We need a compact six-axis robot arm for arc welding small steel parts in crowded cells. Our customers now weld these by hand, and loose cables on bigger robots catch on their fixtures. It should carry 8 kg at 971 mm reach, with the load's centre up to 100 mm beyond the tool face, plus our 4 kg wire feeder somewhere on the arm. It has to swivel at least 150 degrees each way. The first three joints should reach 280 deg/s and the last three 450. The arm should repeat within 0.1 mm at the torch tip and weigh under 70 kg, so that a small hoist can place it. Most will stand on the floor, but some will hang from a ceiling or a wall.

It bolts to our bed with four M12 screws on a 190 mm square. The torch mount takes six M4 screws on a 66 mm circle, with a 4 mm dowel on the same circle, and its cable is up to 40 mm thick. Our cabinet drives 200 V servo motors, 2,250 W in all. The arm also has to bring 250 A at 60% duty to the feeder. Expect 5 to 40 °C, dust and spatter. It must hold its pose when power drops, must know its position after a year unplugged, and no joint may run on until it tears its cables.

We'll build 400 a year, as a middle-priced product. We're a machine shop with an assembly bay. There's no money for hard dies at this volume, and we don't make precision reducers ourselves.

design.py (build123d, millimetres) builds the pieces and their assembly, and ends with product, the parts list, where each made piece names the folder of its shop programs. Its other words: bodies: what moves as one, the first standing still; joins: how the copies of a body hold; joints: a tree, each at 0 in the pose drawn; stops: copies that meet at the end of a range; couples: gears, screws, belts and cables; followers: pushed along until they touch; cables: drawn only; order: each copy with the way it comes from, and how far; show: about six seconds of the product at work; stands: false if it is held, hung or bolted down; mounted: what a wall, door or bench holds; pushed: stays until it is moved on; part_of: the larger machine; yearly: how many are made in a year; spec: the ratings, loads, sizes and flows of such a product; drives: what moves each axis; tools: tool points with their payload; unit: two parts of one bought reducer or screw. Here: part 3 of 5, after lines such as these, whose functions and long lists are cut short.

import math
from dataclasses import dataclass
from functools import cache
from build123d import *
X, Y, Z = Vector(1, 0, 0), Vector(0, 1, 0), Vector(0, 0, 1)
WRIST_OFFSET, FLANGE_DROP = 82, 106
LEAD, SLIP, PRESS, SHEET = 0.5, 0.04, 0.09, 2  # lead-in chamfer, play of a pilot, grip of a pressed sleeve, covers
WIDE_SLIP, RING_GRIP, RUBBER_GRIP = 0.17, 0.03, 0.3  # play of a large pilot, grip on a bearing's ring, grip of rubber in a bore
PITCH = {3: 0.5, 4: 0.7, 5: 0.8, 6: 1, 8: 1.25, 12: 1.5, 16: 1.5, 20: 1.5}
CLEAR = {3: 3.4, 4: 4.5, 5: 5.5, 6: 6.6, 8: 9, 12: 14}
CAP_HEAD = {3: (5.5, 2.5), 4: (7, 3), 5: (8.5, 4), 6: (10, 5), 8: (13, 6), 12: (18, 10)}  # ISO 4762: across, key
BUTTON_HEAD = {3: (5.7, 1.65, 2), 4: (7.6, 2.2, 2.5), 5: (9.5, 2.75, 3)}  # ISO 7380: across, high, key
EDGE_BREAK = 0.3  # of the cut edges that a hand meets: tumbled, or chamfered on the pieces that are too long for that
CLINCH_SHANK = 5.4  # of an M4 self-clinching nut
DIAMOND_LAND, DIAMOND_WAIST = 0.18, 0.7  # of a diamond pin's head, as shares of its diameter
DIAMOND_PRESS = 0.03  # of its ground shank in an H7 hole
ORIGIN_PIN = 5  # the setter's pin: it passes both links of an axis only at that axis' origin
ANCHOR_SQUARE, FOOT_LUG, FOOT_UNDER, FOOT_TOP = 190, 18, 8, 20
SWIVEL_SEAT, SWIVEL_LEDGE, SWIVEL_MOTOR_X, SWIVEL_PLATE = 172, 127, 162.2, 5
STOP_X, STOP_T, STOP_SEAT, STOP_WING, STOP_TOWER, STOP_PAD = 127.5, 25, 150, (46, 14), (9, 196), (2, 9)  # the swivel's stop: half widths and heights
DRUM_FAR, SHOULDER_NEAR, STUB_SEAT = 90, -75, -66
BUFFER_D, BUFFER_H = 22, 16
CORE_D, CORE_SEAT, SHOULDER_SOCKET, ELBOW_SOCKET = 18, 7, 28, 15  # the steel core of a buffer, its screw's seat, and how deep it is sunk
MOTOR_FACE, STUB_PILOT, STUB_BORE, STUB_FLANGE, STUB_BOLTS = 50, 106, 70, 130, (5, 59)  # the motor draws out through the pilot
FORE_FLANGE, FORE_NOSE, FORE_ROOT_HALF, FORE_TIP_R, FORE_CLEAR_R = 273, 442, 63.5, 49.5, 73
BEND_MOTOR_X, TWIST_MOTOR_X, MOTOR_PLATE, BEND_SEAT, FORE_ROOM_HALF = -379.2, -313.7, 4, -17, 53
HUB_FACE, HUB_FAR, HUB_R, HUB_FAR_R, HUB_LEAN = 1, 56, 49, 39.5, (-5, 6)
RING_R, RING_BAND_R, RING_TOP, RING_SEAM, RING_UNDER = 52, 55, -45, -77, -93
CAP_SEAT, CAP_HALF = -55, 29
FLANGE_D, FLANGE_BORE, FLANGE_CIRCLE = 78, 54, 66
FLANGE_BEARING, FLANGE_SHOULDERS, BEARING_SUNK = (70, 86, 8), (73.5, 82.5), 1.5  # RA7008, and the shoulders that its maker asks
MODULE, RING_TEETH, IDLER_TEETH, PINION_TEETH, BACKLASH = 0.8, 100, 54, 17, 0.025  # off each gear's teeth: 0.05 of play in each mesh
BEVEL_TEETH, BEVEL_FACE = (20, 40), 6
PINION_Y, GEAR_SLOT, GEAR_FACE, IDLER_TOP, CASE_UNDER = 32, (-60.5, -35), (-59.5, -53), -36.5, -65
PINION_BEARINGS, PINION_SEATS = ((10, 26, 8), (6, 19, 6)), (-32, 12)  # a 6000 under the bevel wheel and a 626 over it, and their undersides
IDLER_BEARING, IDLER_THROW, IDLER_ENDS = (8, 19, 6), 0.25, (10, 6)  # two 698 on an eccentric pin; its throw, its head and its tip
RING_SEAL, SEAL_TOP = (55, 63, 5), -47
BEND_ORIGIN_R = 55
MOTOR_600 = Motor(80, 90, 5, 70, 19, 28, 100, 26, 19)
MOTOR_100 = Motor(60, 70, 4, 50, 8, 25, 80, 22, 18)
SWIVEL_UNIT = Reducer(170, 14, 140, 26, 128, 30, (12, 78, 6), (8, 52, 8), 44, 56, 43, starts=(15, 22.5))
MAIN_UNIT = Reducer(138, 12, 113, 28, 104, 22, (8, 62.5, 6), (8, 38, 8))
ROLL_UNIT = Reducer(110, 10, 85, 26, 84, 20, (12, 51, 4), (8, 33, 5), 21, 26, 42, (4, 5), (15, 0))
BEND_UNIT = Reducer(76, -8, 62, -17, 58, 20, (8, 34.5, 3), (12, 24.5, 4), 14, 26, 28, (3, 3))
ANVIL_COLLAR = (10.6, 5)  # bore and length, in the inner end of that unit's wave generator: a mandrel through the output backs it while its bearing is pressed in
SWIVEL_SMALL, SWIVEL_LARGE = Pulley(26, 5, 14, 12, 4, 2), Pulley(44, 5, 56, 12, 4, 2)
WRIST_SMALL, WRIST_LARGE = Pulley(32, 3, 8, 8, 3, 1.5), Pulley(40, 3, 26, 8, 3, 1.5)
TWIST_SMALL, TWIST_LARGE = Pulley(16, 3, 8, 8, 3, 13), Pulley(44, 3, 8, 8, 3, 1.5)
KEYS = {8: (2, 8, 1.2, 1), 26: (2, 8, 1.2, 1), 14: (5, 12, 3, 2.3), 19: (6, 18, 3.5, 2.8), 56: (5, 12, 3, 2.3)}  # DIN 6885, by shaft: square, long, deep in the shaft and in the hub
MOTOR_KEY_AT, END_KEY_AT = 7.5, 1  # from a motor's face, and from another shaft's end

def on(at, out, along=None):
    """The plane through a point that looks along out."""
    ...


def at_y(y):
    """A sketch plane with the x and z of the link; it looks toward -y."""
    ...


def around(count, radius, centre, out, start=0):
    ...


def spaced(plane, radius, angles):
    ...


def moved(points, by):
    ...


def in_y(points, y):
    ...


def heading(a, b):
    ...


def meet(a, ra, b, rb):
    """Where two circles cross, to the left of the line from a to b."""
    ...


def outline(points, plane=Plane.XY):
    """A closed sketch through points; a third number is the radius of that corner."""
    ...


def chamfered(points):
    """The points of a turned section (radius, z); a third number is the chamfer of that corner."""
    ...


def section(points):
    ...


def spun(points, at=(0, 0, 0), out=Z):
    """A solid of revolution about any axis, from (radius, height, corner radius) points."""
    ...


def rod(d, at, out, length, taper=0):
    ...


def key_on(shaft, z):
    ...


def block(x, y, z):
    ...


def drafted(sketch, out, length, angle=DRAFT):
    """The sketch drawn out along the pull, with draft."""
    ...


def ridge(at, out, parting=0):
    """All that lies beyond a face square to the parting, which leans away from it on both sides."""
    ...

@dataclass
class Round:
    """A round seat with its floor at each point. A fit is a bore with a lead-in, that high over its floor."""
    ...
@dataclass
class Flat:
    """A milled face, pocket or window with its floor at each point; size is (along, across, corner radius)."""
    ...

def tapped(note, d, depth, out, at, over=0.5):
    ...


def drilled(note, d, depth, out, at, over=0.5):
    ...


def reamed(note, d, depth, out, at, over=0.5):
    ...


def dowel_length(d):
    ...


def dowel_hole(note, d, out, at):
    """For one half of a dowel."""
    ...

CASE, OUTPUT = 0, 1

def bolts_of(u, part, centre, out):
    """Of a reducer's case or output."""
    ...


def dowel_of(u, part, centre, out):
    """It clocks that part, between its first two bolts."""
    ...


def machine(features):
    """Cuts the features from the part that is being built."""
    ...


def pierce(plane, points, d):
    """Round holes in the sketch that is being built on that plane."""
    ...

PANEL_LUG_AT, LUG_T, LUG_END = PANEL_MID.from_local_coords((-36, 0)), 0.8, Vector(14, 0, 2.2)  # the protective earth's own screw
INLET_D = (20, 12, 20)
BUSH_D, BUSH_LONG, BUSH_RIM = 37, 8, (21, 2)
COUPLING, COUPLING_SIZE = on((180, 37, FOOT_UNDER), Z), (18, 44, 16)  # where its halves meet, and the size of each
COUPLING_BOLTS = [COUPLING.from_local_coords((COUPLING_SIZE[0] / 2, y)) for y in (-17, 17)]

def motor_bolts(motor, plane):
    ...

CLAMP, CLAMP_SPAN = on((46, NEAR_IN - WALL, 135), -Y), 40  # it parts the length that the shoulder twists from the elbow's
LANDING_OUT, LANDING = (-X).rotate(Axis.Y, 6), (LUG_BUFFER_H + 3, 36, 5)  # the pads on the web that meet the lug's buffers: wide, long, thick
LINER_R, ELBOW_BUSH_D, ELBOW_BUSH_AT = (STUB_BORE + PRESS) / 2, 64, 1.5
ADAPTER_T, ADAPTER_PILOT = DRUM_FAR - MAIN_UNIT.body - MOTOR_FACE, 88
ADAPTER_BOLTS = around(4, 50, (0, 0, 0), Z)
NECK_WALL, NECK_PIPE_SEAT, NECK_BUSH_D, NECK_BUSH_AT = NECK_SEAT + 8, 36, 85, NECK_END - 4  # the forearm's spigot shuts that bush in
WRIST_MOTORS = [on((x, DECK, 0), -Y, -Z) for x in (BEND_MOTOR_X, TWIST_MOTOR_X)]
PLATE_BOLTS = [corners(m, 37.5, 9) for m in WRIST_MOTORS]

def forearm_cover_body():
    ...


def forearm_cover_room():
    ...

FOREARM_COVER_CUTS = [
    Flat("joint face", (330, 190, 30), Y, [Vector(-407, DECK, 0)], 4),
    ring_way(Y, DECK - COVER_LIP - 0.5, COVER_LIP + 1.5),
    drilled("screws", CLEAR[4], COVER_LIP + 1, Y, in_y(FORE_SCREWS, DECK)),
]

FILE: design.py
def make_forearm_cover():
    with BuildPart() as cover:
        add(forearm_cover_body())
        add(forearm_cover_room(), mode=Mode.SUBTRACT)
        machine(FOREARM_COVER_CUTS)
    return cover.part


MOTOR_PLATE_CUTS = [tapped("motor", MOTOR_100.screw, MOTOR_PLATE + 2, Z, motor_bolts(MOTOR_100, Plane.XY.offset(MOTOR_PLATE)))]


def make_wrist_motor_plate():
    with BuildPart() as plate:
        with BuildSketch():
            add(outline([(i * x, j * y, 4) for i, j, way in ((1, 1, 1), (-1, 1, -1), (-1, -1, 1), (1, -1, -1)) for x, y in ((43.5, 17), (29, 31))[::way]]))
            Circle(MOTOR_100.pilot / 2 + 0.1, mode=Mode.SUBTRACT)
            with Locations(*[WRIST_MOTORS[0].to_local_coords(p) for p in PLATE_BOLTS[0]]):
                SlotCenterToCenter(3, CLEAR[4], rotation=90, mode=Mode.SUBTRACT)
        extrude(amount=MOTOR_PLATE)
        machine(MOTOR_PLATE_CUTS)
    return plate.part


# ================================================================ wrist: from the bend axis
RING_CENTRE, PINION_AT = -X * WRIST_OFFSET, Y * PINION_Y
IDLER_AT = meet(RING_CENTRE, MODULE * (RING_TEETH + IDLER_TEETH) / 2, PINION_AT, MODULE * (IDLER_TEETH + PINION_TEETH) / 2)
BEND_FACE = BEND_SEAT + BEND_UNIT.output
HUB_HEADS = 45
HUB_BOLTS = spaced(on(Y * HUB_HEADS, Y), BEND_UNIT.output_bolts[1], (-30, 0, 30, 150, 180, 210))
RETAINER_BOLTS = spaced(on(RING_CENTRE + Z * RING_UNDER, Z), 50, [q + a for q in range(0, 360, 90) for a in (30, 60)])
CAP = on(RING_CENTRE + Vector(0, CAP_SEAT, (RING_TOP + RING_UNDER) / 2), -Y)
CAP_BOLTS = [CAP.from_local_coords((x, 0)) for x in (-21.5, 21.5)]
CASE_BOLTS = in_y([(14, -24), (-57.5, -54), (-37, 22), (23, 24)], HUB_FAR)
BEVEL_BORE, BEVEL_CAP_AT, PINION_FACE = 35, 33, (IDLER_TOP - 6.5, IDLER_TOP + 1)
BEVEL_FLOOR, SHIM, BUSH_H = PINION_SEATS[0] + PINION_BEARINGS[0][2] + 1, 0.2, 9  # the shim is picked to set the bevels' play
BUSH_SCREW_AT = PINION_AT + Vector(0, BEVEL_BORE / 2, PINION_SEATS[1] + BUSH_H / 2)
IDLER_PIN_AT = IDLER_AT - Z.cross(PINION_AT - RING_CENTRE).normalized() * IDLER_THROW  # at mid-throw: turning the pin moves the idler from the one mesh toward the other
IDLER_SCREW_AT, IDLER_SCREW_SUNK = IDLER_PIN_AT + Vector(0, IDLER_ENDS[1] / 2, GEAR_SLOT[1] + 5), 8  # where it locks that pin, and its thread's length
BEARING_UNDER = RING_UNDER + BEARING_SUNK
BEARING_TOP = BEARING_UNDER + FLANGE_BEARING[2]
EAR_T = 10
HUB_DOWEL = dowel_of(BEND_UNIT, OUTPUT, Y * BEND_FACE, Y)
RETAINER_DOWEL = spaced(on(RING_CENTRE + Z * RING_UNDER, Z), 50, [75])
IDLER_STEPS = ((49, 10), (44, 17), (33.5, 21.5), (17, 23.5))  # width of the idler's slot, and its floor beyond the pin


def gear_case(grow):
    """From the hub down to the ring, seen along the bend axis."""
    return [(-63 - grow, CASE_UNDER - grow, 4), (0 + grow, CASE_UNDER - grow, 8), (0 + grow, -47 - grow, 2), (11 + grow, -47 - grow, 5), (25 + grow, -22), (-25, 40 + grow),
            (-54.5 - grow, 18, 20), (-55.5 - grow, RING_TOP - 2, 3), (-63 - grow, RING_TOP - 3 + grow, 2)]


def cap_outline(grow):
    w, h = CAP_HALF + grow, (RING_TOP - RING_UNDER) / 2 + grow
    return [(-w, -h, 5), (w, -h, 5), (w, h - 9, 5), (w - 9, h, 5), (9 - w, h, 5), (-w, h - 9, 5)]


@cache
def wrist_body():
    with BuildPart() as body:
        top, under = RING_TOP + 4, RING_UNDER - 4
        add(spun([(0, under), (RING_BAND_R, under), (RING_BAND_R, RING_SEAM - 1), (RING_R, RING_SEAM + 1), (RING_R, RING_TOP - 9, 8), (RING_R - 10, top), (0, top)], RING_CENTRE))
        add(drafted(outline(cap_outline(1), CAP.offset(-35)), -Y, 37))
        add([ridge(Z * (RING_TOP + 0.2), Z), ridge(Z * (RING_UNDER - 3), -Z)], mode=Mode.SUBTRACT)
        add(Solid.make_loft([Wire.make_circle(r, on(at, Y)) for r, at in ((HUB_R, Vector()), (HUB_FAR_R + 0.3, in_y([HUB_LEAN], HUB_FAR + 2)[0]))], ruled=True))
        add(rod(2 * HUB_R, (0, 0, 0), -Y, 1, 10))
        add(drafted(outline(gear_case(1.2), Plane.XZ), Y, HUB_FAR + 2))
        add(drafted(outline([(40, -8), (BEND_ORIGIN_R + 7, -7, 6), (BEND_ORIGIN_R + 7, 7, 6), (40, 8)], Plane.XZ), Y, EAR_T + 1.5))  # the ear for the origin pin
    return body.part


@cache
def wrist_room():
    with BuildPart() as room:
        add(spun([(0, RING_UNDER - 30), (39, RING_UNDER - 24), (39, GEAR_FACE[1] - 2.5), (24, GEAR_FACE[1] + 0.5), (24, RING_TOP + 22), (0, RING_TOP + 26)], RING_CENTRE))
    return room.part

WRIST_CUTS = [
    Round("hub face", 2 * FORE_TIP_R + 4, -Y, [Y * HUB_FACE], 3),
    Round("output pilot", BEND_UNIT.output_d, -Y, [Y * BEND_FACE], 3, BEND_FACE - HUB_FACE),
    Round("pinion way", 20, -Y, [Y * (PINION_Y - 6)], PINION_Y - 6 - BEND_FACE + 1),
    dowel_hole("output dowel", BEND_UNIT.dowels[OUTPUT], -Y, HUB_DOWEL),
    Flat("cap seat", (80, 70, 10), -Y, [CAP.origin], 4),
    drilled("grease window", 18, 18, -Y, [CAP.origin + Z * 8]),
    tapped("cap", 4, 9, -Y, CAP_BOLTS),
    Flat("lid seat", (170, 170, 30), Y, [Vector(-20, HUB_FAR, -15)], 4),
    *[Flat("idler slot", (width, GEAR_SLOT[1] - GEAR_SLOT[0], 6.05), Y, [IDLER_AT + Vector(0, -past, sum(GEAR_SLOT) / 2)], HUB_FAR + 1 - IDLER_AT.Y + past) for width, past in IDLER_STEPS],
    Round("screw heads", 7.5, Y, HUB_BOLTS, HUB_FAR - HUB_HEADS + 1),
    drilled("output screws", CLEAR[4], HUB_HEADS - BEND_FACE + 1, Y, HUB_BOLTS),
    drilled("way to the idler's set screw", CLEAR[4], HUB_FAR - IDLER_SCREW_AT.Y - IDLER_SCREW_SUNK, Y, [Vector(IDLER_SCREW_AT.X, HUB_FAR, IDLER_SCREW_AT.Z)]),
    tapped("idler's set screw", 4, IDLER_SCREW_SUNK + 2.5, Y, [IDLER_SCREW_AT + Y * IDLER_SCREW_SUNK]),
    tapped("lid", 3, 7, Y, CASE_BOLTS),
    tapped("bush's set screw", 4, HUB_FAR - BUSH_SCREW_AT.Y + 2, Y, [Vector(0, HUB_FAR, BUSH_SCREW_AT.Z)]),
    Round("origin seat", 9, Y, [Vector(BEND_ORIGIN_R, EAR_T, 0)], 3),
    reamed("origin pin", ORIGIN_PIN, EAR_T + 1, Y, [Vector(BEND_ORIGIN_R, EAR_T, 0)]),
    Round("ring face", 2 * RING_BAND_R + 30, -Z, [RING_CENTRE + Z * RING_UNDER], 5),
    Flat("relief", (44, 24, 6.5), -Z, [IDLER_AT + Vector(30, -30, -HUB_R - 1)], 17, X + Y),
    Round("gear bore", FLANGE_SHOULDERS[1], -Z, [RING_CENTRE + Z * (SEAL_TOP - RING_SEAL[2])], SEAL_TOP - RING_SEAL[2] - RING_UNDER + 1),
    Round("seal seat", RING_SEAL[1], -Z, [RING_CENTRE + Z * SEAL_TOP], RING_SEAL[2] + 1, RING_SEAL[2]),
    Round("bearing bore", FLANGE_BEARING[1], -Z, [RING_CENTRE + Z * BEARING_TOP], BEARING_TOP - RING_UNDER + 1, BEARING_TOP - RING_UNDER),
    tapped("retainer", 3, 9, -Z, RETAINER_BOLTS),
    dowel_hole("retainer dowel", 3, -Z, RETAINER_DOWEL),
    reamed("idler pin's head", IDLER_ENDS[0], 6, -Z, [IDLER_PIN_AT + Z * CASE_UNDER], 2),
    reamed("idler pin's tip", IDLER_ENDS[1], 11, -Z, [IDLER_PIN_AT + Z * GEAR_SLOT[1]]),
    Round("torch cable way", 59, Z, [RING_CENTRE + Z * (SEAL_TOP - 1)], 70),
    Round("bevel bore", BEVEL_BORE, Z, [PINION_AT + Z * BEVEL_FLOOR], 74, BEVEL_CAP_AT + 6.5 - BEVEL_FLOOR),
    Round("cap's mouth", BEVEL_BORE + 3, Z, [PINION_AT + Z * (BEVEL_CAP_AT + 6.5)], 12),
    Round("bearing bore", PINION_BEARINGS[0][1], Z, [PINION_AT + Z * (PINION_SEATS[0] - SHIM)], 12, BEVEL_FLOOR - PINION_SEATS[0] + SHIM),
    Round("pinion bore", 16.5, Z, [PINION_AT + Z * (PINION_FACE[0] - 1)], 13),
]


def make_wrist_housing():
    with BuildPart() as wrist:
        add(wrist_body())
        add(wrist_room(), mode=Mode.SUBTRACT)
        machine(WRIST_CUTS)
    return wrist.part


def make_wrist_cap():
    """It shuts the grease window."""
    # Like the gear case's lid it lies on liquid gasket, which isn't drawn
    with BuildPart() as cap:
        with BuildSketch(CAP):
            add(outline(cap_outline(0)))
            pierce(CAP, CAP_BOLTS, CLEAR[4])
        extrude(amount=SHEET)
    return cap.part


def make_gear_case_lid():
    with BuildPart() as lid:
        with BuildSketch(at_y(HUB_FAR + SHEET)):
            add(outline(gear_case(0)))
            with Locations(HUB_LEAN):
                Circle(HUB_FAR_R)
            pierce(Plane.XZ, CASE_BOLTS, CLEAR[3])
        extrude(amount=SHEET)
    return lid.part


# The pieces on the twist axis have their z in the wrist's frame.
RETAINER_T, RETAINER_GAP, LIP_R, LIP_END = 4, 0.3, 45, RING_UNDER - 10  # the gap lets its spigot clamp the bearing's outer ring at any width
RETAINER_TOP, RETAINER_PILOT = RING_UNDER - RETAINER_GAP, (FLANGE_BEARING[1] - SLIP) / 2
RETAINER = [(FLANGE_SHOULDERS[1] / 2, BEARING_UNDER), (RETAINER_PILOT, BEARING_UNDER, 0.3), (RETAINER_PILOT, RETAINER_TOP), (RING_BAND_R, RETAINER_TOP, 0.3), (RING_BAND_R, RING_UNDER - RETAINER_T, 1),
            (LIP_R, RING_UNDER - RETAINER_T), (LIP_R, LIP_END, 1.5), (40, LIP_END, 0.3), (40, RING_UNDER), (FLANGE_SHOULDERS[1] / 2, RING_UNDER)]
TWIST_ORIGIN, TWIST_ORIGIN_Z = X.rotate(Axis.Z, 45), LIP_END + 3.5  # a 3 mm pin, through the lip into the flange's rim
RETAINER_CUTS = [Flat("origin notches", (9, 20, 4.4), -Z, [Vector(0, y, RING_UNDER - RETAINER_T - 1) for y in (-42, 42)], 7),
                 drilled("screws", CLEAR[3], RETAINER_T + 1, -Z, moved(RETAINER_BOLTS, -RING_CENTRE - Z * RETAINER_T)),
                 reamed("dowel", 3, RETAINER_T + 1, -Z, moved(RETAINER_DOWEL, -RING_CENTRE - Z * RETAINER_T))]
RETAINER_ORIGIN = [reamed("origin pin", 3, 6, TWIST_ORIGIN, [TWIST_ORIGIN * LIP_R + Z * TWIST_ORIGIN_Z])]

# Each gear is turned so that its teeth lie in its neighbour's gaps.
PINION_TURN = heading(PINION_AT, IDLER_AT)
IDLER_TURN = heading(IDLER_AT, PINION_AT) + 180 / IDLER_TEETH
RING_TURN = (heading(RING_CENTRE, IDLER_AT) - (180 - (heading(IDLER_AT, RING_CENTRE) - IDLER_TURN) * IDLER_TEETH) / RING_TEETH) % (360 / RING_TEETH)
WHEEL_PHASE = -90 - PINION_TURN + 180 / BEVEL_TEETH[1]


def make_retaining_ring():
    with BuildPart() as ring:
        revolve(section(RETAINER), Axis.Z)
        machine(RETAINER_CUTS + RETAINER_ORIGIN)
    return ring.part


SPIGOT_TOP, GEAR_FOOT = BEARING_TOP + 3, BEARING_TOP + 13
GEAR_BOLTS, SHOULDER_RING = around(4, 31, Z * (-FLANGE_DROP + 6.5), Z, 15), FLANGE_SHOULDERS[0] / 2
GEAR_DOWEL = around(1, 31, Z * SPIGOT_TOP, Z, 30)
FLANGE = [(FLANGE_BORE / 2, -FLANGE_DROP, LEAD), (FLANGE_D / 2, -FLANGE_DROP, LEAD), (FLANGE_D / 2, RING_UNDER - 1), (SHOULDER_RING, RING_UNDER - 1), (SHOULDER_RING, BEARING_UNDER),
          (FLANGE_BEARING[0] / 2, BEARING_UNDER), (FLANGE_BEARING[0] / 2, SPIGOT_TOP, LEAD), (FLANGE_BORE / 2, SPIGOT_TOP, LEAD)]
FLANGE_ORIGIN = [reamed("origin pin", 3, 3.5, out, [out * FLANGE_D / 2 + Z * TWIST_ORIGIN_Z]) for out in [TWIST_ORIGIN.rotate(Axis.Z, -RING_TURN)]]
FLANGE_CUTS = [
    tapped("torch mount", 4, 8, -Z, around(6, FLANGE_CIRCLE / 2, -Z * FLANGE_DROP, Z)),
    reamed("torch dowel", 4, 6, -Z, around(1, FLANGE_CIRCLE / 2, -Z * FLANGE_DROP, Z, 150)),
    Round("screw heads", 6, -Z, GEAR_BOLTS, 7.5),
    drilled("gear screws", CLEAR[3], SPIGOT_TOP + FLANGE_DROP - 5.5, -Z, GEAR_BOLTS),
    dowel_hole("gear dowel", 3, Z, GEAR_DOWEL),
]


def make_tool_flange():
    with BuildPart() as flange:
        revolve(section(FLANGE), Axis.Z)
        machine(FLANGE_CUTS + FLANGE_ORIGIN)
    return flange.part


def involute(teeth, module):
    """Points of one flank from root to tip, as (radius, half angle of the tooth)."""
    pitch, base = module * teeth / 2, module * teeth / 2 * math.cos(math.radians(20))
    turn = lambda r: math.tan(a := math.acos(min(base / r, 1))) - a
    half = (math.pi * module / 2 - BACKLASH) / (2 * pitch) + turn(pitch)
    root, tip = pitch - 1.25 * module, pitch + module - 0.005
    start = max(base, root + 0.1)
    return [(r, half - turn(r)) for r in (root, start, (start + tip) / 2, tip)]


def tooth_gaps(teeth, z):
    """What the hob takes from the blank; the first tooth points along x."""
    flank, edges = involute(teeth, MODULE), []
    for k in range(teeth):
        rise, fall, after = ([Vector(r, 0, z).rotate(Axis.Z, 360 * n / teeth + side * math.degrees(a)) for r, a in flank] for n, side in ((k, -1), (k, 1), (k + 1, -1)))
        edges += [Edge.make_line(*rise[:2]), Edge.make_three_point_arc(*rise[1:]), Edge.make_line(rise[3], fall[3]),
                  Edge.make_three_point_arc(*fall[:0:-1]), Edge.make_line(fall[1], fall[0]), Edge.make_line(fall[0], after[0])]
    return Face(Wire.make_circle(tip_r(teeth) + 1, Plane.XY.offset(z)), [Wire(edges)])


def tip_r(teeth):
    return MODULE * (teeth + 2) / 2


# The ring gear's ground seat lies on the flange's ground spigot, 0.01 off the axis at most; that and the hardening take up to 0.025 of the 0.05 of play.
RING_SEAT, RING_BORE, LINER_COLLAR = FLANGE_BEARING[0] + SLIP / 2, 52, (28, SPIGOT_TOP + 2)
RING_GEAR = [(RING_SEAT / 2, BEARING_TOP, LEAD), (SHOULDER_RING, BEARING_TOP), (SHOULDER_RING, GEAR_FOOT), (31, GEAR_FOOT), (31, GEAR_FACE[0]), (tip_r(RING_TEETH), GEAR_FACE[0]),
             (tip_r(RING_TEETH), GEAR_FACE[1]), (RING_SEAL[0] / 2, GEAR_FACE[1]), (RING_SEAL[0] / 2, RING_TOP, 0.8), (RING_BORE / 2, RING_TOP, 0.3), (RING_BORE / 2, LINER_COLLAR[1] + 0.1, LEAD),
             (LINER_COLLAR[0] + 0.2, LINER_COLLAR[1] + 0.1), (LINER_COLLAR[0] + 0.2, SPIGOT_TOP + 0.3), (RING_SEAT / 2, SPIGOT_TOP + 0.3)]
RING_GEAR_CUTS = [tapped("flange", 3, 6.5, -Z, [Vector(p.X, p.Y, SPIGOT_TOP + 0.3) for p in GEAR_BOLTS]), dowel_hole("flange dowel", 3, -Z, moved(GEAR_DOWEL, Z * 0.3))]
IDLER_BORE, JOURNAL = IDLER_BEARING[1] - RING_GRIP / 2, 8.006  # k5, under the bevel wheel
IDLER_SEATS = (GEAR_FACE[0], IDLER_TOP - IDLER_BEARING[2])  # undersides of its bearings
IDLER = [(IDLER_BORE / 2, GEAR_FACE[0], 0.3), (tip_r(IDLER_TEETH), GEAR_FACE[0], 1.5), (tip_r(IDLER_TEETH), IDLER_TOP, 1.5), (IDLER_BORE / 2, IDLER_TOP, 0.3), (IDLER_BORE / 2, IDLER_SEATS[1]),
         (8.5, IDLER_SEATS[1]), (8.5, GEAR_FACE[0] + IDLER_BEARING[2]), (IDLER_BORE / 2, GEAR_FACE[0] + IDLER_BEARING[2])]
IDLER_PIN_FOOT, IDLER_PIN_NECK = CASE_UNDER - 1, GEAR_SLOT[1] - 0.3
IDLER_PIN_R = [(d - SLIP / 4) / 2 for d in (IDLER_ENDS[0], IDLER_BEARING[0], IDLER_ENDS[1])]  # g5: head, journal, tip
IDLER_PIN = [(0, IDLER_PIN_FOOT), (IDLER_PIN_R[0], IDLER_PIN_FOOT, LEAD), (IDLER_PIN_R[0], GEAR_FACE[0]), (IDLER_PIN_R[2], GEAR_FACE[0]), (IDLER_PIN_R[2], GEAR_SLOT[1] + 10, LEAD), (0, GEAR_SLOT[1] + 10)]
IDLER_JOURNAL = [(0, GEAR_FACE[0]), (IDLER_PIN_R[1], GEAR_FACE[0]), (IDLER_PIN_R[1], IDLER_PIN_NECK, 0.3), (0, IDLER_PIN_NECK)]
IDLER_PIN_SLOT = (1.5, 2)  # for a screwdriver: wide, deep
PINION_JOURNALS = [(bore + 0.006) / 2 for bore, _, _ in PINION_BEARINGS]  # radii, k5
WHEEL_END = PINION_SEATS[0] + PINION_BEARINGS[0][2]
PINION = [(0, PINION_FACE[0]), (tip_r(PINION_TEETH), PINION_FACE[0]), (tip_r(PINION_TEETH), PINION_FACE[1]), (5.75, PINION_FACE[1]), (5.75, PINION_SEATS[0]),
          (PINION_JOURNALS[0], PINION_SEATS[0]), (PINION_JOURNALS[0], WHEEL_END - 0.3, 0.3), (JOURNAL / 2, WHEEL_END - 0.3), (JOURNAL / 2, PINION_SEATS[1], 0.3),
          (PINION_JOURNALS[1], PINION_SEATS[1]), (PINION_JOURNALS[1], PINION_SEATS[1] + PINION_BEARINGS[1][2], LEAD), (0, PINION_SEATS[1] + PINION_BEARINGS[1][2])]
GEAR_PIN, BEVEL_PINS = (3, 14, 0.6), (-23, -17)  # ISO 8752 spring pin: across, long, wall; its place in the bevel pinion and the bevel wheel, from their apex
PINION_CUTS = [reamed("cross pin", GEAR_PIN[0], 9, X, [Vector(4, 0, BEVEL_PINS[1])])]
BUSH_SEAT = ((PINION_BEARINGS[1][1] - RING_GRIP / 2) / 2, PINION_BEARINGS[1][2])
PINION_BUSH = [(BUSH_SEAT[0], 0, LEAD), ((BEVEL_BORE - SLIP / 2) / 2, 0, LEAD), ((BEVEL_BORE - SLIP / 2) / 2, BUSH_H, LEAD), (8, BUSH_H, LEAD), (8, BUSH_SEAT[1]), BUSH_SEAT]


def make_ring_gear():
    with BuildPart() as gear:
        revolve(section(RING_GEAR), Axis.Z)
        extrude(tooth_gaps(RING_TEETH, GEAR_FACE[0]), GEAR_FACE[1] - GEAR_FACE[0], dir=Z, mode=Mode.SUBTRACT)
        machine(RING_GEAR_CUTS)
    return gear.part


def make_idler_gear():
    with BuildPart() as gear:
        revolve(section(IDLER), Axis.Z)
        extrude(tooth_gaps(IDLER_TEETH, GEAR_FACE[0]), IDLER_TOP - GEAR_FACE[0], dir=Z, mode=Mode.SUBTRACT)
    return gear.part


def make_idler_pin():
    """It is turned until both meshes have the same play, pushed home against the idler's bearings, and locked."""
    wide, deep = IDLER_PIN_SLOT
    with BuildPart() as pin:
        revolve(section(IDLER_PIN), Axis.Z)
        add(spun(chamfered(IDLER_JOURNAL), X * IDLER_THROW))
        add(block((-IDLER_ENDS[0], IDLER_ENDS[0]), (-wide / 2, wide / 2), (IDLER_PIN_FOOT, IDLER_PIN_FOOT + deep)), mode=Mode.SUBTRACT)
    return pin.part


def make_pinion_bush():
    """It carries the pinion shaft's upper bearing; it is pushed down until neither bearing has play, and locked."""
    with BuildPart() as bush:
        revolve(section(PINION_BUSH), Axis.Z)
    return bush.part


def make_pinion_shaft():
    with BuildPart() as shaft:
        revolve(section(PINION), Axis.Z)
        extrude(tooth_gaps(PINION_TEETH, PINION_FACE[0]), PINION_FACE[1] - PINION_FACE[0], dir=Z, mode=Mode.SUBTRACT)
        machine(PINION_CUTS)
    return shaft.part


TWIST_BELT_AT, WRIST_BELT_AT = -46.5, -35  # where the pulleys begin
# The 688 bearing at the bevel pinion locates the shaft; the one at the pulley floats on its journal. Both have C3 clearance, 0.008 at least, of which their fits take 0.007 and 0.004.
TWIST_JOURNALS, TWIST_SEAT, TWIST_FLOAT = (7.992, 8.004), 15.995, 0.5  # g5 and k5; K6; the room behind the floating ring
TWIST_SPACER = (8.1, 10, 1.4)  # between the pulley and the floating inner ring: it keeps both bearings in their seats, with 0.1 of end play
TWIST_SHOULDERS = (BEND_SEAT - BEND_UNIT.input + 5 + TWIST_FLOAT, BEND_FACE - 5)
TWIST_SHAFT = [(0, TWIST_BELT_AT - 9.5), (TWIST_JOURNALS[0] / 2, TWIST_BELT_AT - 9.5, LEAD), (TWIST_JOURNALS[0] / 2, TWIST_SHOULDERS[0]), (5, TWIST_SHOULDERS[0]),
               (5, TWIST_SHOULDERS[1]), (TWIST_JOURNALS[1] / 2, TWIST_SHOULDERS[1]), (TWIST_JOURNALS[1] / 2, 20, LEAD), (0, 20)]
TWIST_KEY_AT = TWIST_SHAFT[0][1] + END_KEY_AT
TWIST_SHAFT_CUTS = [reamed("cross pin", GEAR_PIN[0], 9, X, [Vector(4, 0, PINION_Y + BEVEL_PINS[0])])]
LINER = [(24.5, -FLANGE_DROP + 3, 1), ((FLANGE_BORE + PRESS) / 2, -FLANGE_DROP + 3, LEAD), ((FLANGE_BORE + PRESS) / 2, SPIGOT_TOP), (LINER_COLLAR[0], SPIGOT_TOP), LINER_COLLAR,
         (RING_BORE / 2 - 0.05, LINER_COLLAR[1]), (RING_BORE / 2 - 0.05, RING_TOP, 0.3), (24.5, RING_TOP, 0.8)]


def make_twist_shaft():
    with BuildPart() as shaft:
        revolve(section(TWIST_SHAFT), Axis.Z)
        add(key_on(TWIST_LARGE.bore, TWIST_KEY_AT), mode=Mode.SUBTRACT)
        machine(TWIST_SHAFT_CUTS)
    return shaft.part


def make_wrist_liner():
    """It insulates the torch cable from the wrist; its collar is shut in between the flange and the ring gear."""
    with BuildPart() as liner:
        revolve(section(LINER), Axis.Z)
    return liner.part


# ================================================================ pulleys
def pulley_profile(p):
    return [(p.bore / 2, 0, 0.3), (round(p.r + 2, 1), 0, 0.3), (round(p.r + 2, 1), p.start), (round(p.r, 2), p.start), (round(p.r, 2), p.start + p.width), (p.bore / 2, p.start + p.width, 0.3)]


def pulley_cuts(p):
    """The set screw lies opposite the key, in the hub or in the floor of a groove."""
    rim = p.r + 2 if p.start > 6 else p.r
    return [tapped("set screw", p.screw, round(rim - p.bore / 2 + 3 * PITCH[p.screw], 1), -X, [Vector(-rim, 0, p.screw_at)])]


def keyway(p):
    """Its width, and its floor from the axis."""
    square, _, _, deep = KEYS[p.bore]
    return square, p.bore / 2 + deep


def pulley(p):
    across, deep = p.groove
    with BuildPart() as part:
        revolve(section(pulley_profile(p)), Axis.Z)
        with BuildSketch(Plane.XY.offset(p.start)):
            with PolarLocations(p.r - deep + across / 2 + 1.5, p.teeth):
                SlotCenterToCenter(3, across)
        extrude(amount=p.width, mode=Mode.SUBTRACT)
        with BuildSketch():
            Rectangle(*keyway(p)[::-1], align=(Align.MIN, Align.CENTER))
        extrude(amount=p.start + p.width, mode=Mode.SUBTRACT)
        machine(pulley_cuts(p))
    return part.part


def make_swivel_motor_pulley():
    return pulley(SWIVEL_SMALL)


def make_swivel_input_pulley():
    return pulley(SWIVEL_LARGE)


def make_wrist_motor_pulley():
    return pulley(WRIST_SMALL)


def make_wrist_input_pulley():
    return pulley(WRIST_LARGE)


def make_twist_motor_pulley():
    return pulley(TWIST_SMALL)


def make_twist_shaft_pulley():
    return pulley(TWIST_LARGE)


# ================================================================ bought parts
def key_socket(key, top, depth):
    with BuildSketch(Plane.XY.offset(top)) as hexagon:
        RegularPolygon(key / 2, 6, major_radius=False)
    return Solid.extrude(hexagon.sketch.face(), -Z * depth)


@cache
def make_screw(standard, d, length):
    shank = [(0, -length), (d / 2, -length, min(0.12 * d, 0.6)), (d / 2, 0)]
    with BuildPart() as screw:
        if standard == "ISO4762":
            across, key = CAP_HEAD[d]
            revolve(section([*shank, (across / 2, 0), (across / 2, d, d / 10), (0, d)]), Axis.Z)
            add(key_socket(key, d, 0.55 * d), mode=Mode.SUBTRACT)
        elif standard == "ISO7380":
            across, high, key = BUTTON_HEAD[d]
            revolve(section([*shank, (across / 2, 0), (across / 2, 0.15 * high), (0.42 * across, 0.55 * high), (0.24 * across, high), (0, high)]), Axis.Z)
            add(key_socket(key, high, 0.6 * high), mode=Mode.SUBTRACT)
        else:
            revolve(section([*shank, (0, 0)]), Axis.Z)
            add(key_socket(d / 2, 0, 0.4 * length), mode=Mode.SUBTRACT)
    return screw.part


@cache
def make_ring(bore, outside, high, edge=0):
    """Washers, bearing rings and spacers."""
    with BuildPart() as ring:
        revolve(section([(r, z, *[edge] * bool(edge)) for r, z in ((bore / 2, 0), (outside / 2, 0), (outside / 2, high), (bore / 2, high))]), Axis.Z)
    return ring.part


@cache
def make_clinch_nut():
    with BuildPart() as nut:
        revolve(section([(2, -0.9), (CLINCH_SHANK / 2, -0.9), (CLINCH_SHANK / 2, 0), (3.95, 0), (3.95, 2), (2, 2)]), Axis.Z)
    return nut.part


@cache
def make_earth_lug():
    """A ring terminal for M4; its barrel looks along +x."""
    with BuildPart() as lug:
        with BuildSketch():
            Circle(4)
            Rectangle(8, 3, align=(Align.MIN, Align.CENTER))
            Circle(2.15, mode=Mode.SUBTRACT)
        extrude(amount=LUG_T)
        add(rod(4, LUG_END, -X, 7))
    return lug.part


@cache
def make_anchor_bolt():
    """With its plain washer and its spring washer."""
    washer = 2.5
    with BuildPart() as bolt:
        add(make_screw("ISO4762", 12, FOOT_TOP + 2 * washer).moved(Pos(0, 0, 2 * washer)))
        revolve(section([(0, 0), (12, 0), (12, washer, 0.3), (10.5, washer), (10.5, 2 * washer, 0.3), (0, 2 * washer)]), Axis.Z)
    return bolt.part


def make_inner_ring(bore, outside, width):
    return make_ring(bore, bore + 0.32 * (outside - bore), width)


def make_outer_ring(bore, outside, width):
    return make_ring(bore + 0.32 * (outside - bore) + 0.1, outside, width, 0.2)


@cache
def make_dowel(d, length):
    with BuildPart() as pin:
        revolve(section([(0, 0), (d / 2, 0, d / 10), (d / 2, length, d / 10), (0, length)]), Axis.Z)
    return pin.part


@cache
def make_spring_pin(d, length, wall):
    """As it sits, with its slot closed."""
    return make_ring(d - 2 * wall, d, length, d / 40)


@cache
def make_diamond_pin(d, length):
    """A round shank and a head that bears only on two lands, toward +y and -y; along x its hole may stray by 0.1 either way."""
    shank, r, land, waist = (d + DIAMOND_PRESS) / 2, (d - SLIP) / 2, DIAMOND_LAND * d, DIAMOND_WAIST * d / 2
    with BuildPart() as pin:
        revolve(section([(0, 0), (shank, 0, d / 10), (shank, length / 2), (r, length / 2), (r, length, d / 10), (0, length)]), Axis.Z)
        with BuildSketch(Plane.XY.offset(length / 2)):
            Circle(d)
            Polygon((waist, 0), (land / 2, d / 2), (-land / 2, d / 2), (-waist, 0), (-land / 2, -d / 2), (land / 2, -d / 2), align=None, mode=Mode.SUBTRACT)
        extrude(amount=length / 2, mode=Mode.SUBTRACT)
    return pin.part


@cache
def make_buffer(d, high, screw, seat):
    """A steel stop with a thin urethane tyre, held by a sunk screw."""
    with BuildPart() as part:
        sunk = CAP_HEAD[screw][0] / 2 + 0.3
        revolve(section([(CLEAR[screw] / 2, 0), (d / 2, 0), (d / 2, high, 1.5), (sunk, high), (sunk, seat), (CLEAR[screw] / 2, seat)]), Axis.Z)
    return part.part


@cache
def make_buffer_sleeve():
    with BuildPart() as sleeve:
        bore = (CORE_D - RUBBER_GRIP) / 2
        revolve(section([(bore, 0), (BUFFER_D / 2, 0), (BUFFER_D / 2, BUFFER_H, 1), (bore, BUFFER_H)]), Axis.Z)
    return sleeve.part


@cache
def make_stop_pad():
    with BuildPart() as pad:
        Box(STOP_T, STOP_PAD[1], STOP_PAD[0], align=(Align.CENTER, Align.CENTER, Align.MIN))
    return pad.part


@cache
def make_landing_pad():
    with BuildPart() as pad:
        with BuildSketch():
            RectangleRounded(*LANDING[:2], 5.5)
        extrude(amount=LANDING[2])
        fillet(pad.edges().group_by(Axis.Z)[-1], 2)
    return pad.part


@cache
def make_post(key, length, d, stud):
    """A hexagon spacer, tapped at its top, and tapped or with a stud at its foot."""
    with BuildPart() as post:
        add(key_socket(key, length, length))
        add(rod(d, Z * length, -Z, 10 if stud else length), mode=Mode.SUBTRACT)
        if stud:
            add(rod(d, (0, 0, 0), -Z, stud))
    return post.part


def stator_end(m):
    return m.brake + m.encoder - m.length


def sockets(m):
    """Where the power and brake lead and the encoder lead plug in; both look along +y."""
    return Vector(m.square / 2 - 6, 9, m.encoder - m.length - 7), Vector(-m.cap - 6, 9, m.encoder - m.length - 13)


@cache
def make_motor_stator(m):
    with BuildPart() as stator:
        with BuildSketch():
            Rectangle(m.square, m.square)
            Circle(0.65 * m.square, mode=Mode.INTERSECT)
        extrude(amount=stator_end(m))
        with BuildSketch(Plane.XY.offset(-m.flange)):
            with PolarLocations(m.circle / 2 + 10, 4, 45):
                SlotCenterToCenter(20, CAP_HEAD[m.screw][0] + 1.5)
        extrude(amount=-m.length, mode=Mode.SUBTRACT)
        add(rod(m.pilot - SLIP, (0, 0, 0), Z, 3))
        add([rod(CLEAR[m.screw], p, -Z, m.flange) for p in motor_bolts(m, Plane.XY)], mode=Mode.SUBTRACT)
        add(rod(m.shaft + 0.1, Z * 3, -Z, m.length), mode=Mode.SUBTRACT)
        add(rod(0.5 * m.square + 0.6, -Z * m.flange, -Z, m.length), mode=Mode.SUBTRACT)
    return stator.part


@cache
def make_motor_brake(m):
    r, top, tail = min(m.square / 2 - 2, m.circle / 2 - 6), stator_end(m), m.encoder - m.length
    with BuildPart() as brake:
        revolve(section([(m.shaft / 2 + 0.05, top), (r, top), (r, tail, 1), (m.shaft / 2 + 0.05, tail), (m.shaft / 2 + 0.05, top - 11), (r - 5, top - 11), (r - 5, top - 6), (m.shaft / 2 + 0.05, top - 6)]), Axis.Z)
        plug = sockets(m)[0]
        add(block((plug.X - 5.5, plug.X + 5.5), (-9, plug.Y), (plug.Z - 6, tail + 2)))
    return brake.part


@cache
def make_motor_encoder(m):
    r, top = m.cap, m.encoder - m.length
    with BuildPart() as cap:
        revolve(section([(r - 2, top), (r, top), (r, -m.length, 2), (0, -m.length), (0, 2 - m.length), (r - 2, 2 - m.length, 1.5)]), Axis.Z)
        plug = sockets(m)[1]
        add(block((plug.X - 4, 1.9 - r), (-5, plug.Y), (plug.Z - 4, plug.Z + 4)) - rod(2 * r - 4, Z * top, -Z, m.encoder))
    return cap.part


@cache
def make_motor_rotor(m):
    """Shaft, magnets, brake disc and code disc."""
    r, top, tail = m.shaft / 2, stator_end(m), m.encoder - m.length
    disc, code = min(m.square / 2 - 2, m.circle / 2 - 6) - 5.5, m.cap - 5
    with BuildPart() as rotor:
        revolve(section([(0, 5), (r, 5), (r, -m.flange - 0.1), (m.square / 4, -m.flange - 0.1), (m.square / 4, top + 0.1), (r, top + 0.1), (r, top - 6.5), (disc, top - 6.5), (disc, top - 10.5),
                         (r, top - 10.5), (r, tail - 6), (code, tail - 6), (code, tail - 7.5), (0, tail - 7.5)]), Axis.Z)
        add(rod(m.shaft, Z * 5, Z, m.shaft_length - 5) - key_on(m.shaft, MOTOR_KEY_AT))
        if m.shaft == MOTOR_600.shaft:
            add(rod(5, Z * m.shaft_length, -Z, 12), mode=Mode.SUBTRACT)
    return rotor.part


def case_span(u):
    """From the input end of a reducer's case to its output end."""
    return min(-u.body, u.flange), max(-u.body, u.flange)


def spline_r(u):
    """Where the case and the output mesh."""
    return 64 if u is SWIVEL_UNIT else 0.37 * u.body_d


@cache
def make_reducer_case(u):
    low, high = case_span(u)
    step = high - 8
    with BuildPart() as case:
        add(rod(u.flange_d, (0, 0, 0), Z * u.flange, abs(u.flange)))
        add(rod(u.body_d - SLIP, (0, 0, 0), -Z * u.body, abs(u.body)))
        add([rod(2 * spline_r(u) + 0.1, Z * low, Z, high - low), rod(u.output_d + 0.1, Z * step, Z, 8)], mode=Mode.SUBTRACT)
        add([rod(CLEAR[u.case_bolts[2]], p, Z * u.flange, abs(u.flange)) for p in bolts_of(u, CASE, Vector(), Z)], mode=Mode.SUBTRACT)
        add([rod(u.dowels[CASE], p, Z * u.flange, abs(u.flange)) for p in dowel_of(u, CASE, Vector(), Z)], mode=Mode.SUBTRACT)
        if u is ROLL_UNIT or u is BEND_UNIT:  # the wall that carries the input bearing
            add(rod(2 * spline_r(u) + 1, Z * low, Z, 3.9) - rod(u.input_d + 0.1, Z * low, Z, 4))
        if u is MAIN_UNIT:
            add([rod(ADAPTER_PILOT, Z * low, Z, 3), *[rod(5, p + Z * low, Z, 12) for p in ADAPTER_BOLTS]], mode=Mode.SUBTRACT)
    return case.part


@cache
def make_reducer_output(u):
    low, high = case_span(u)
    r, step, size = spline_r(u), high - 7.9, u.output_bolts[2]
    rim, holes = (u.output_d - SLIP) / 2, bolts_of(u, OUTPUT, Z * u.output, Z)
    with BuildPart() as output:
        if u is SWIVEL_UNIT:  # the carrier of the cycloidal discs, with through holes
            revolve(section([(u.input_d / 2 + 0.05, low), (rim, low), (rim, u.output, LEAD), (u.hollow / 2, u.output), (u.hollow / 2, step + 0.1), (u.input_d / 2 + 0.05, step + 0.1)]), Axis.Z)
            add([rod(CLEAR[size], p, -Z, u.output - low) for p in holes], mode=Mode.SUBTRACT)
            add([rod(14, Vector(p.X, p.Y, low), Z, 9) for p in holes], mode=Mode.SUBTRACT)
            add(rod(u.input_d + 8.1, Z * (low + 4.9), Z, 9.2), mode=Mode.SUBTRACT)
        else:  # the flange, and the ring or cup that the input works in
            revolve(section([(r - 1, low + 4), (r, low + 4), (r, step), (rim, step), (rim, u.output, LEAD), (u.hollow / 2, u.output), (u.hollow / 2, step), (r - 1, step)]), Axis.Z)
            add([rod(size, p, -Z, output_depth(u)) for p in holes], mode=Mode.SUBTRACT)
        add([rod(u.dowels[OUTPUT], p, -Z, dowel_length(u.dowels[OUTPUT]) / 2 + 1) for p in dowel_of(u, OUTPUT, Z * u.output, Z)], mode=Mode.SUBTRACT)
        if u is BEND_UNIT:
            add(rod(TWIST_SEAT, Z * u.output, -Z, 5), mode=Mode.SUBTRACT)
        if u is MAIN_UNIT:
            add(rod(12, Z * u.output, -Z, u.output), mode=Mode.SUBTRACT)
    return output.part


def output_depth(u):
    return min(2 * u.output_bolts[2] + 1, u.output - case_span(u)[1] + 6)


HUB_START, SHAFT_END = (MOTOR_FACE + z - DRUM_FAR for z in (MOTOR_KEY_AT - 0.5, MOTOR_600.shaft_length))  # the keyed length of the shoulder's and the elbow's input

@cache
def make_reducer_input(u):
    low, high = case_span(u)
    with BuildPart() as part:
        if u.hollow:
            add(rod(u.input_d, -Z * u.input, Z, high - 8 + u.input) - key_on(u.input_d, END_KEY_AT - u.input))
        else:
            add(rod(32, Z * HUB_START, Z, high - 8 - HUB_START))
        add(rod(u.input_d + 8, Z * (low + 5), Z, 9) if u is SWIVEL_UNIT else rod(2 * spline_r(u) - 2.1, Z * (low + 4), Z, 10))
        if u.hollow:
            add(rod(u.hollow, -Z * 60, Z, 120), mode=Mode.SUBTRACT)
        else:
            square, _, _, deep = KEYS[MOTOR_600.shaft]
            add([rod(MOTOR_600.shaft + 0.02, Z * SHAFT_END, -Z, 40), rod(CLEAR[5], Z * SHAFT_END, Z, 5), rod(10, Z * (SHAFT_END + 5), Z, 30)], mode=Mode.SUBTRACT)
            add(block((0, MOTOR_600.shaft / 2 + deep), (-square / 2, square / 2), (HUB_START, SHAFT_END)), mode=Mode.SUBTRACT)
        if u is BEND_UNIT:
            add(rod(TWIST_SEAT, -Z * u.input, Z, 5), mode=Mode.SUBTRACT)
            bore, length = ANVIL_COLLAR
            add(make_ring(bore, u.hollow + 2, length, EDGE_BREAK).moved(Pos(0, 0, high - 8 - length)))
    return part.part


def make_belt(large, small, apart, width, back):
    """It runs from the large pulley at the origin to the small one on +x; its teeth aren't drawn."""
    def loop(grow):
        r1, r2 = round(large.r, 2) + grow, round(small.r, 2) + grow
        way = Vector((r1 - r2) / apart, math.sqrt(1 - ((r1 - r2) / apart) ** 2))
        a, b = way * r1, X * apart + way * r2
        with BuildSketch() as sketch:
            with BuildLine():
                Line(a, b)
                ThreePointArc(b, X * (apart + r2), (b.X, -b.Y))
                Line((b.X, -b.Y), (a.X, -a.Y))
                ThreePointArc((a.X, -a.Y), -X * r1, a)
            make_face()
        return sketch.sketch

    with BuildPart() as belt:
        extrude(loop(back), width, dir=Z)
        extrude(loop(0.01), width, dir=Z, mode=Mode.SUBTRACT)
    return belt.part


def make_bevel_gear(teeth, mate, hub, nose, end, pin_at, phase):
    """Straight bevel gear with its apex at the origin and its hub below."""
    cone = math.atan2(teeth, mate)
    pitch = Vector(MODULE * teeth / 2, 0, -MODULE * mate / 2)
    normal, virtual = Vector(math.cos(cone), 0, math.sin(cone)), teeth / math.cos(cone)
    shrink = 1 - BEVEL_FACE / pitch.length
    flank = [(r * math.cos(a) - MODULE * virtual / 2, r * math.sin(a)) for r, a in involute(virtual, MODULE)]
    flank[0] = (flank[0][0] - 0.2, flank[0][1])
    heel = [pitch + normal * h + Y * w for h, w in flank] + [pitch + normal * h - Y * w for h, w in flank[::-1]]
    tooth = Solid.make_loft([Wire.make_polygon([p * f for p in heel]) for f in (0.995, shrink + 0.005)], ruled=True)
    root, back = pitch - normal * 1.25 * MODULE, pitch - normal * 3 * MODULE
    toe = root * shrink
    with BuildPart() as gear:
        revolve(section([(4, toe.Z), (toe.X, toe.Z), (root.X, root.Z), (max(back.X, hub), back.Z), (hub, back.Z - 0.5), (hub, end + 0.5), (nose, end + 0.5), (nose, end), (4, end)]), Axis.Z)
        add([tooth.rotate(Axis.Z, phase + 360 * k / teeth) for k in range(teeth)])
        add(rod(GEAR_PIN[0], (-hub - 1, 0, pin_at), X, 2 * hub + 2), mode=Mode.SUBTRACT)
    return gear.part


def make_lip_seal(shaft, bore, high):
    """A rubber-covered cup with its lip toward the grease below."""
    r, rim = (shaft - RUBBER_GRIP) / 2, (bore + RUBBER_GRIP) / 2
    with BuildPart() as seal:
        revolve(section([(rim, 0), (rim, high, LEAD), (r + 1, high), (r, 2), (r, 1.2), (r + 1, 1.2), (r + 1.8, high - 1.2), (rim - 1.2, high - 1.2), (rim - 1.2, 0)]), Axis.Z)
    return seal.part


def make_sealing_cap():
    """A steel cup in a rubber skin of 0.7, which the bore squeezes by a fifth."""
    with BuildPart() as cap:
        revolve(section([(0, 6), (0, 4.5), (BEVEL_BORE / 2 - 2, 4.5), (BEVEL_BORE / 2 - 2, 0), ((BEVEL_BORE + RUBBER_GRIP) / 2, 0, LEAD), ((BEVEL_BORE + RUBBER_GRIP) / 2, 6, LEAD)]), Axis.Z)
    return cap.part


GRIP_AT = (65, 22)  # along the connector, above the panel


@cache
def make_connector_housing():
    """Bulkhead housing of size 10B with its two latch levers."""
    with BuildPart() as housing:
        with BuildSketch():
            RectangleRounded(93, 43, 4)
            with GridLocations(83, 32, 2, 2):
                Circle(CLEAR[4] / 2, mode=Mode.SUBTRACT)
        extrude(amount=4)
        with BuildSketch():
            RectangleRounded(73, 43, 5)
        extrude(amount=25)
        add(block((-31, 31), (-17, 17), (0, 25)), mode=Mode.SUBTRACT)
        for end in (-1, 1):
            for y in (-23.5, 25.5):
                lever = [(end * x, z, r) for x, z, r in ((14, 7, 4), (36, 7, 5), (GRIP_AT[0] + 7, GRIP_AT[1] - 5, 3), (GRIP_AT[0] + 3, GRIP_AT[1] + 6, 3), (38, 23, 4), (46, 46, 4), (33, 49, 5), (27, 26, 4), (14, 23, 4))]
                add(Solid.extrude(outline(lever, at_y(y)).face(), -Y * 2))
            add(rod(8, (end * 22, -27, 14), Y, 7))
            add(rod(8, (end * 22, 27, 14), -Y, 7))
            add(rod(5, (end * GRIP_AT[0], -24, GRIP_AT[1]), Y, 48))
    return housing.part


@cache
def make_lever_grips():
    with BuildPart() as grip:
        add(Solid.extrude(outline([(-5, -5, 2), (5, -5, 2), (11, 5, 1.5), (-5, 5, 2)], at_y(-19)).face(), Y * 38))
        add(rod(5, -Y * 20, Y, 40), mode=Mode.SUBTRACT)
    return grip.part


def insert_body():
    return block((-31, 31), (-17, 17), (-12, 27))


def make_connector_insert():
    """Three modules of pins: eight for 16 A, and twice twelve for 10 A."""
    with BuildPart() as insert:
        add(insert_body())
        add(block((-27, 27), (-14, 14), (16, 27)), mode=Mode.SUBTRACT)
        for x, d, rows in ((-17, 2.5, 4), (0, 1.6, 6), (17, 1.6, 6)):
            with Locations((x, 0, 16)):
                with GridLocations(7, 27 / rows, 2, rows):
                    Cylinder(d / 2, 9, align=(Align.CENTER, Align.CENTER, Align.MIN))
    return insert.part


def make_signal_insert():
    """Sockets, so that neither cable from the cabinet fits the other's connector."""
    with BuildPart() as insert:
        add(insert_body())
        with Locations((0, 0, 16)):
            with GridLocations(7, 4.5, 7, 6):
                Cylinder(0.9, 11, align=(Align.CENTER, Align.CENTER, Align.MIN), mode=Mode.SUBTRACT)
    return insert.part


STUD_END, TERMINAL = 20, (10, 22)  # from a bulkhead's seat: its inner end, and both faces of the terminal on it


@cache
def make_bulkhead(d, key, high, bore, passage=0):
    """A screwed-in socket for welding current, gas or signals, with its stud, its hose's collet or its cable's sleeve inside."""
    with BuildPart() as part:
        add(key_socket(key, 5, 5))
        revolve(section([(0, -STUD_END), (d / 2 - 2, -STUD_END, LEAD), (d / 2 - 2, -8), (d / 2, -8), (d / 2, high, 1), (bore / 2, high), (bore / 2, -4), (0, -4)]), Axis.Z)
        if passage:
            add(rod(passage, Z * high, -Z, high + STUD_END), mode=Mode.SUBTRACT)
    return part.part


@cache
def make_welding_terminal():
    """It is clamped on the socket's stud, and takes the six welding leads in two rows."""
    with BuildPart() as terminal:
        with BuildSketch(Plane.XY.offset(-TERMINAL[1])):
            RectangleRounded(23, 23, 5)
        extrude(amount=TERMINAL[1] - TERMINAL[0])
        add(rod(INLET_D[0] - 4, (0, 0, 0), -Z, STUD_END), mode=Mode.SUBTRACT)
    return terminal.part


# Each lead's diameter and its place in the swivel pipe; the guide's bar parts the welding current from the motors' leads.
IN_PIPE = {
    "welding A": (6, 6.6, 12.7), "welding B": (6, 11.3, 8.7), "welding C": (6, 14, 3.1), "welding D": (6, 14, -3.1), "welding E": (6, 11.3, -8.7), "welding F": (6, 6.6, -12.7),
    "gas": (6, 6, 3), "earth": (3, 5, -4), "feeder": (7, -5.5, 0),
    "J2 power": (6, -5, -7.5), "J3 power": (6, -5, 7.5), "J4 power": (5, -4.5, -14), "J5 power": (5, -12, 0), "J6 power": (5, -4.5, 14),
    "J2 encoder": (4, -10, -11.3), "J3 encoder": (4, -10, 11.3), "J4 encoder": (4, -10.7, -5.5), "J5 encoder": (4, -10.7, 5.5), "J6 encoder": (4, -14.8, -3.9),
}
# Each lead's place in the cheek's clamp, across and above its middle.
IN_CLAMP = {
    "J3 encoder": (-29, -3), "J6 encoder": (-29, 3), "J5 encoder": (-23, -3), "J4 encoder": (-23, 3), "J3 power": (-16, -3.5), "J5 power": (-16, 3.5), "J6 power": (-9, -3.5), "J4 power": (-9, 3.5),
    "feeder": (-1.5, 0), "gas": (27, 3.5), "earth": (27, -3.5),
    "welding A": (6, -3.5), "welding B": (13, -3.5), "welding C": (20, -3.5), "welding D": (20, 3.5), "welding E": (13, 3.5), "welding F": (6, 3.5),
}
# Each lead's place in the elbow's bush, as an angle from the front toward the top; all lie on that radius.
IN_ELBOW, ELBOW_GRIP = {"J3 power": 7, "J3 encoder": 22, "J5 power": 36, "J5 encoder": 50, "J6 power": 64, "J6 encoder": 78, "J4 power": 92, "J4 encoder": 106}, 26
# Each lead's place in the roll pipe, along y and z; in the neck's bush the four lie alike, that far toward the far side.
IN_ROLL, NECK_GRIP = {"J5 power": (-3.3, -3), "J6 power": (3.3, -3), "J5 encoder": (-3.3, 3), "J6 encoder": (3.3, 3)}, 31
CLAMP_MID, CLAMP_SEAT = 25, 10


def grommet(d, holes, rim=None):
    """It is squeezed into a bore of that size, and so grips its leads; holes are (lead, x, y)."""  # its slits aren't drawn
    r = (d + RUBBER_GRIP) / 2
    top = [(r, 0), (rim[0], 0), (*rim, LEAD), (0, rim[1])] if rim else [(r, 0), (0, 0)]
    with BuildPart() as bush:
        revolve(section([(0, -BUSH_LONG), (r, -BUSH_LONG, 1), *top]), Axis.Z)
        add([rod(IN_PIPE[name][0], (x, y, -BUSH_LONG), Z, 2 * BUSH_LONG) for name, x, y in holes], mode=Mode.SUBTRACT)
    return bush.part


@cache
def make_harness_bush():
    """It grips the leads at both ends of the length that the swivel twists."""
    return grommet(BUSH_D, [(name, x, y) for name, (_, x, y) in IN_PIPE.items()], BUSH_RIM)


def in_elbow(name, y, radius=ELBOW_GRIP):
    return (-X * radius).rotate(Axis.Y, IN_ELBOW[name]) + Y * y


def make_elbow_bush():
    """It ends the length that the elbow twists, and begins the roll's."""
    return grommet(ELBOW_BUSH_D, [(name, p.X, p.Z) for name in IN_ELBOW for p in [in_elbow(name, 0)]])


def make_neck_bush():
    """It ends the length that the roll twists."""
    return grommet(NECK_BUSH_D, [(name, NECK_GRIP + y, -z) for name, (y, z) in IN_ROLL.items()])


def make_coupling_half(side):
    """The receptacle, on +x, is screwed to the floor plate; the plug latches in it."""
    long, wide, high = COUPLING_SIZE
    shroud = block((0, 6), (3 - wide / 2, wide / 2 - 3), (high - 5, high - 1.5))
    with BuildPart() as half:
        add(block(sorted((0, side * long)), (-wide / 2, wide / 2), (0, high)))
        add(shroud, mode=Mode.SUBTRACT if side > 0 else Mode.ADD)
        if side > 0:
            add([rod(4, COUPLING.to_local_coords(p), Z, 10) for p in COUPLING_BOLTS], mode=Mode.SUBTRACT)
    return half.part


@cache
def make_harness_clamp():  # its two halves are drawn as one
    with BuildPart() as clamp:
        add(block((-CLAMP_SPAN - 6, CLAMP_SPAN + 6), (-6, 6), (0, CLAMP_MID + 10)))
        add([rod(IN_PIPE[name][0], (x, -6, CLAMP_MID + z), Y, 12) for name, (x, z) in IN_CLAMP.items()], mode=Mode.SUBTRACT)
        for x in (-CLAMP_SPAN, CLAMP_SPAN):
            add([rod(CLEAR[4], X * x, Z, CLAMP_SEAT + 1), block((x - 4.5 - 2 * (x < 0), x + 4.5 + 2 * (x > 0)), (-6, 6), (CLAMP_SEAT + 0.5, 40))], mode=Mode.SUBTRACT)
    return clamp.part


@cache
def make_plug(d, length):
    with BuildPart() as plug:
        revolve(section([(0, -length), (d / 2, -length, LEAD), (d / 2, 0), (0.75 * d, 0), (0.75 * d, d / 4, LEAD), (0, d / 4)]), Axis.Z)
        add(key_socket(d / 2, d / 4, 0.375 * d), mode=Mode.SUBTRACT)
    return plug.part


# ================================================================ places
def place(frame, at, out, along=None):
    return frame * on(at, out, along).location


def turned_over(p):
    """The large pulley's flange faces the small pulley's, so that the belt runs between them."""
    return Pos(0, 0, p.start + p.width) * Rot(180, 0, 0)


SWIVEL_AT = Pos(0, 0, SWIVEL_SEAT)
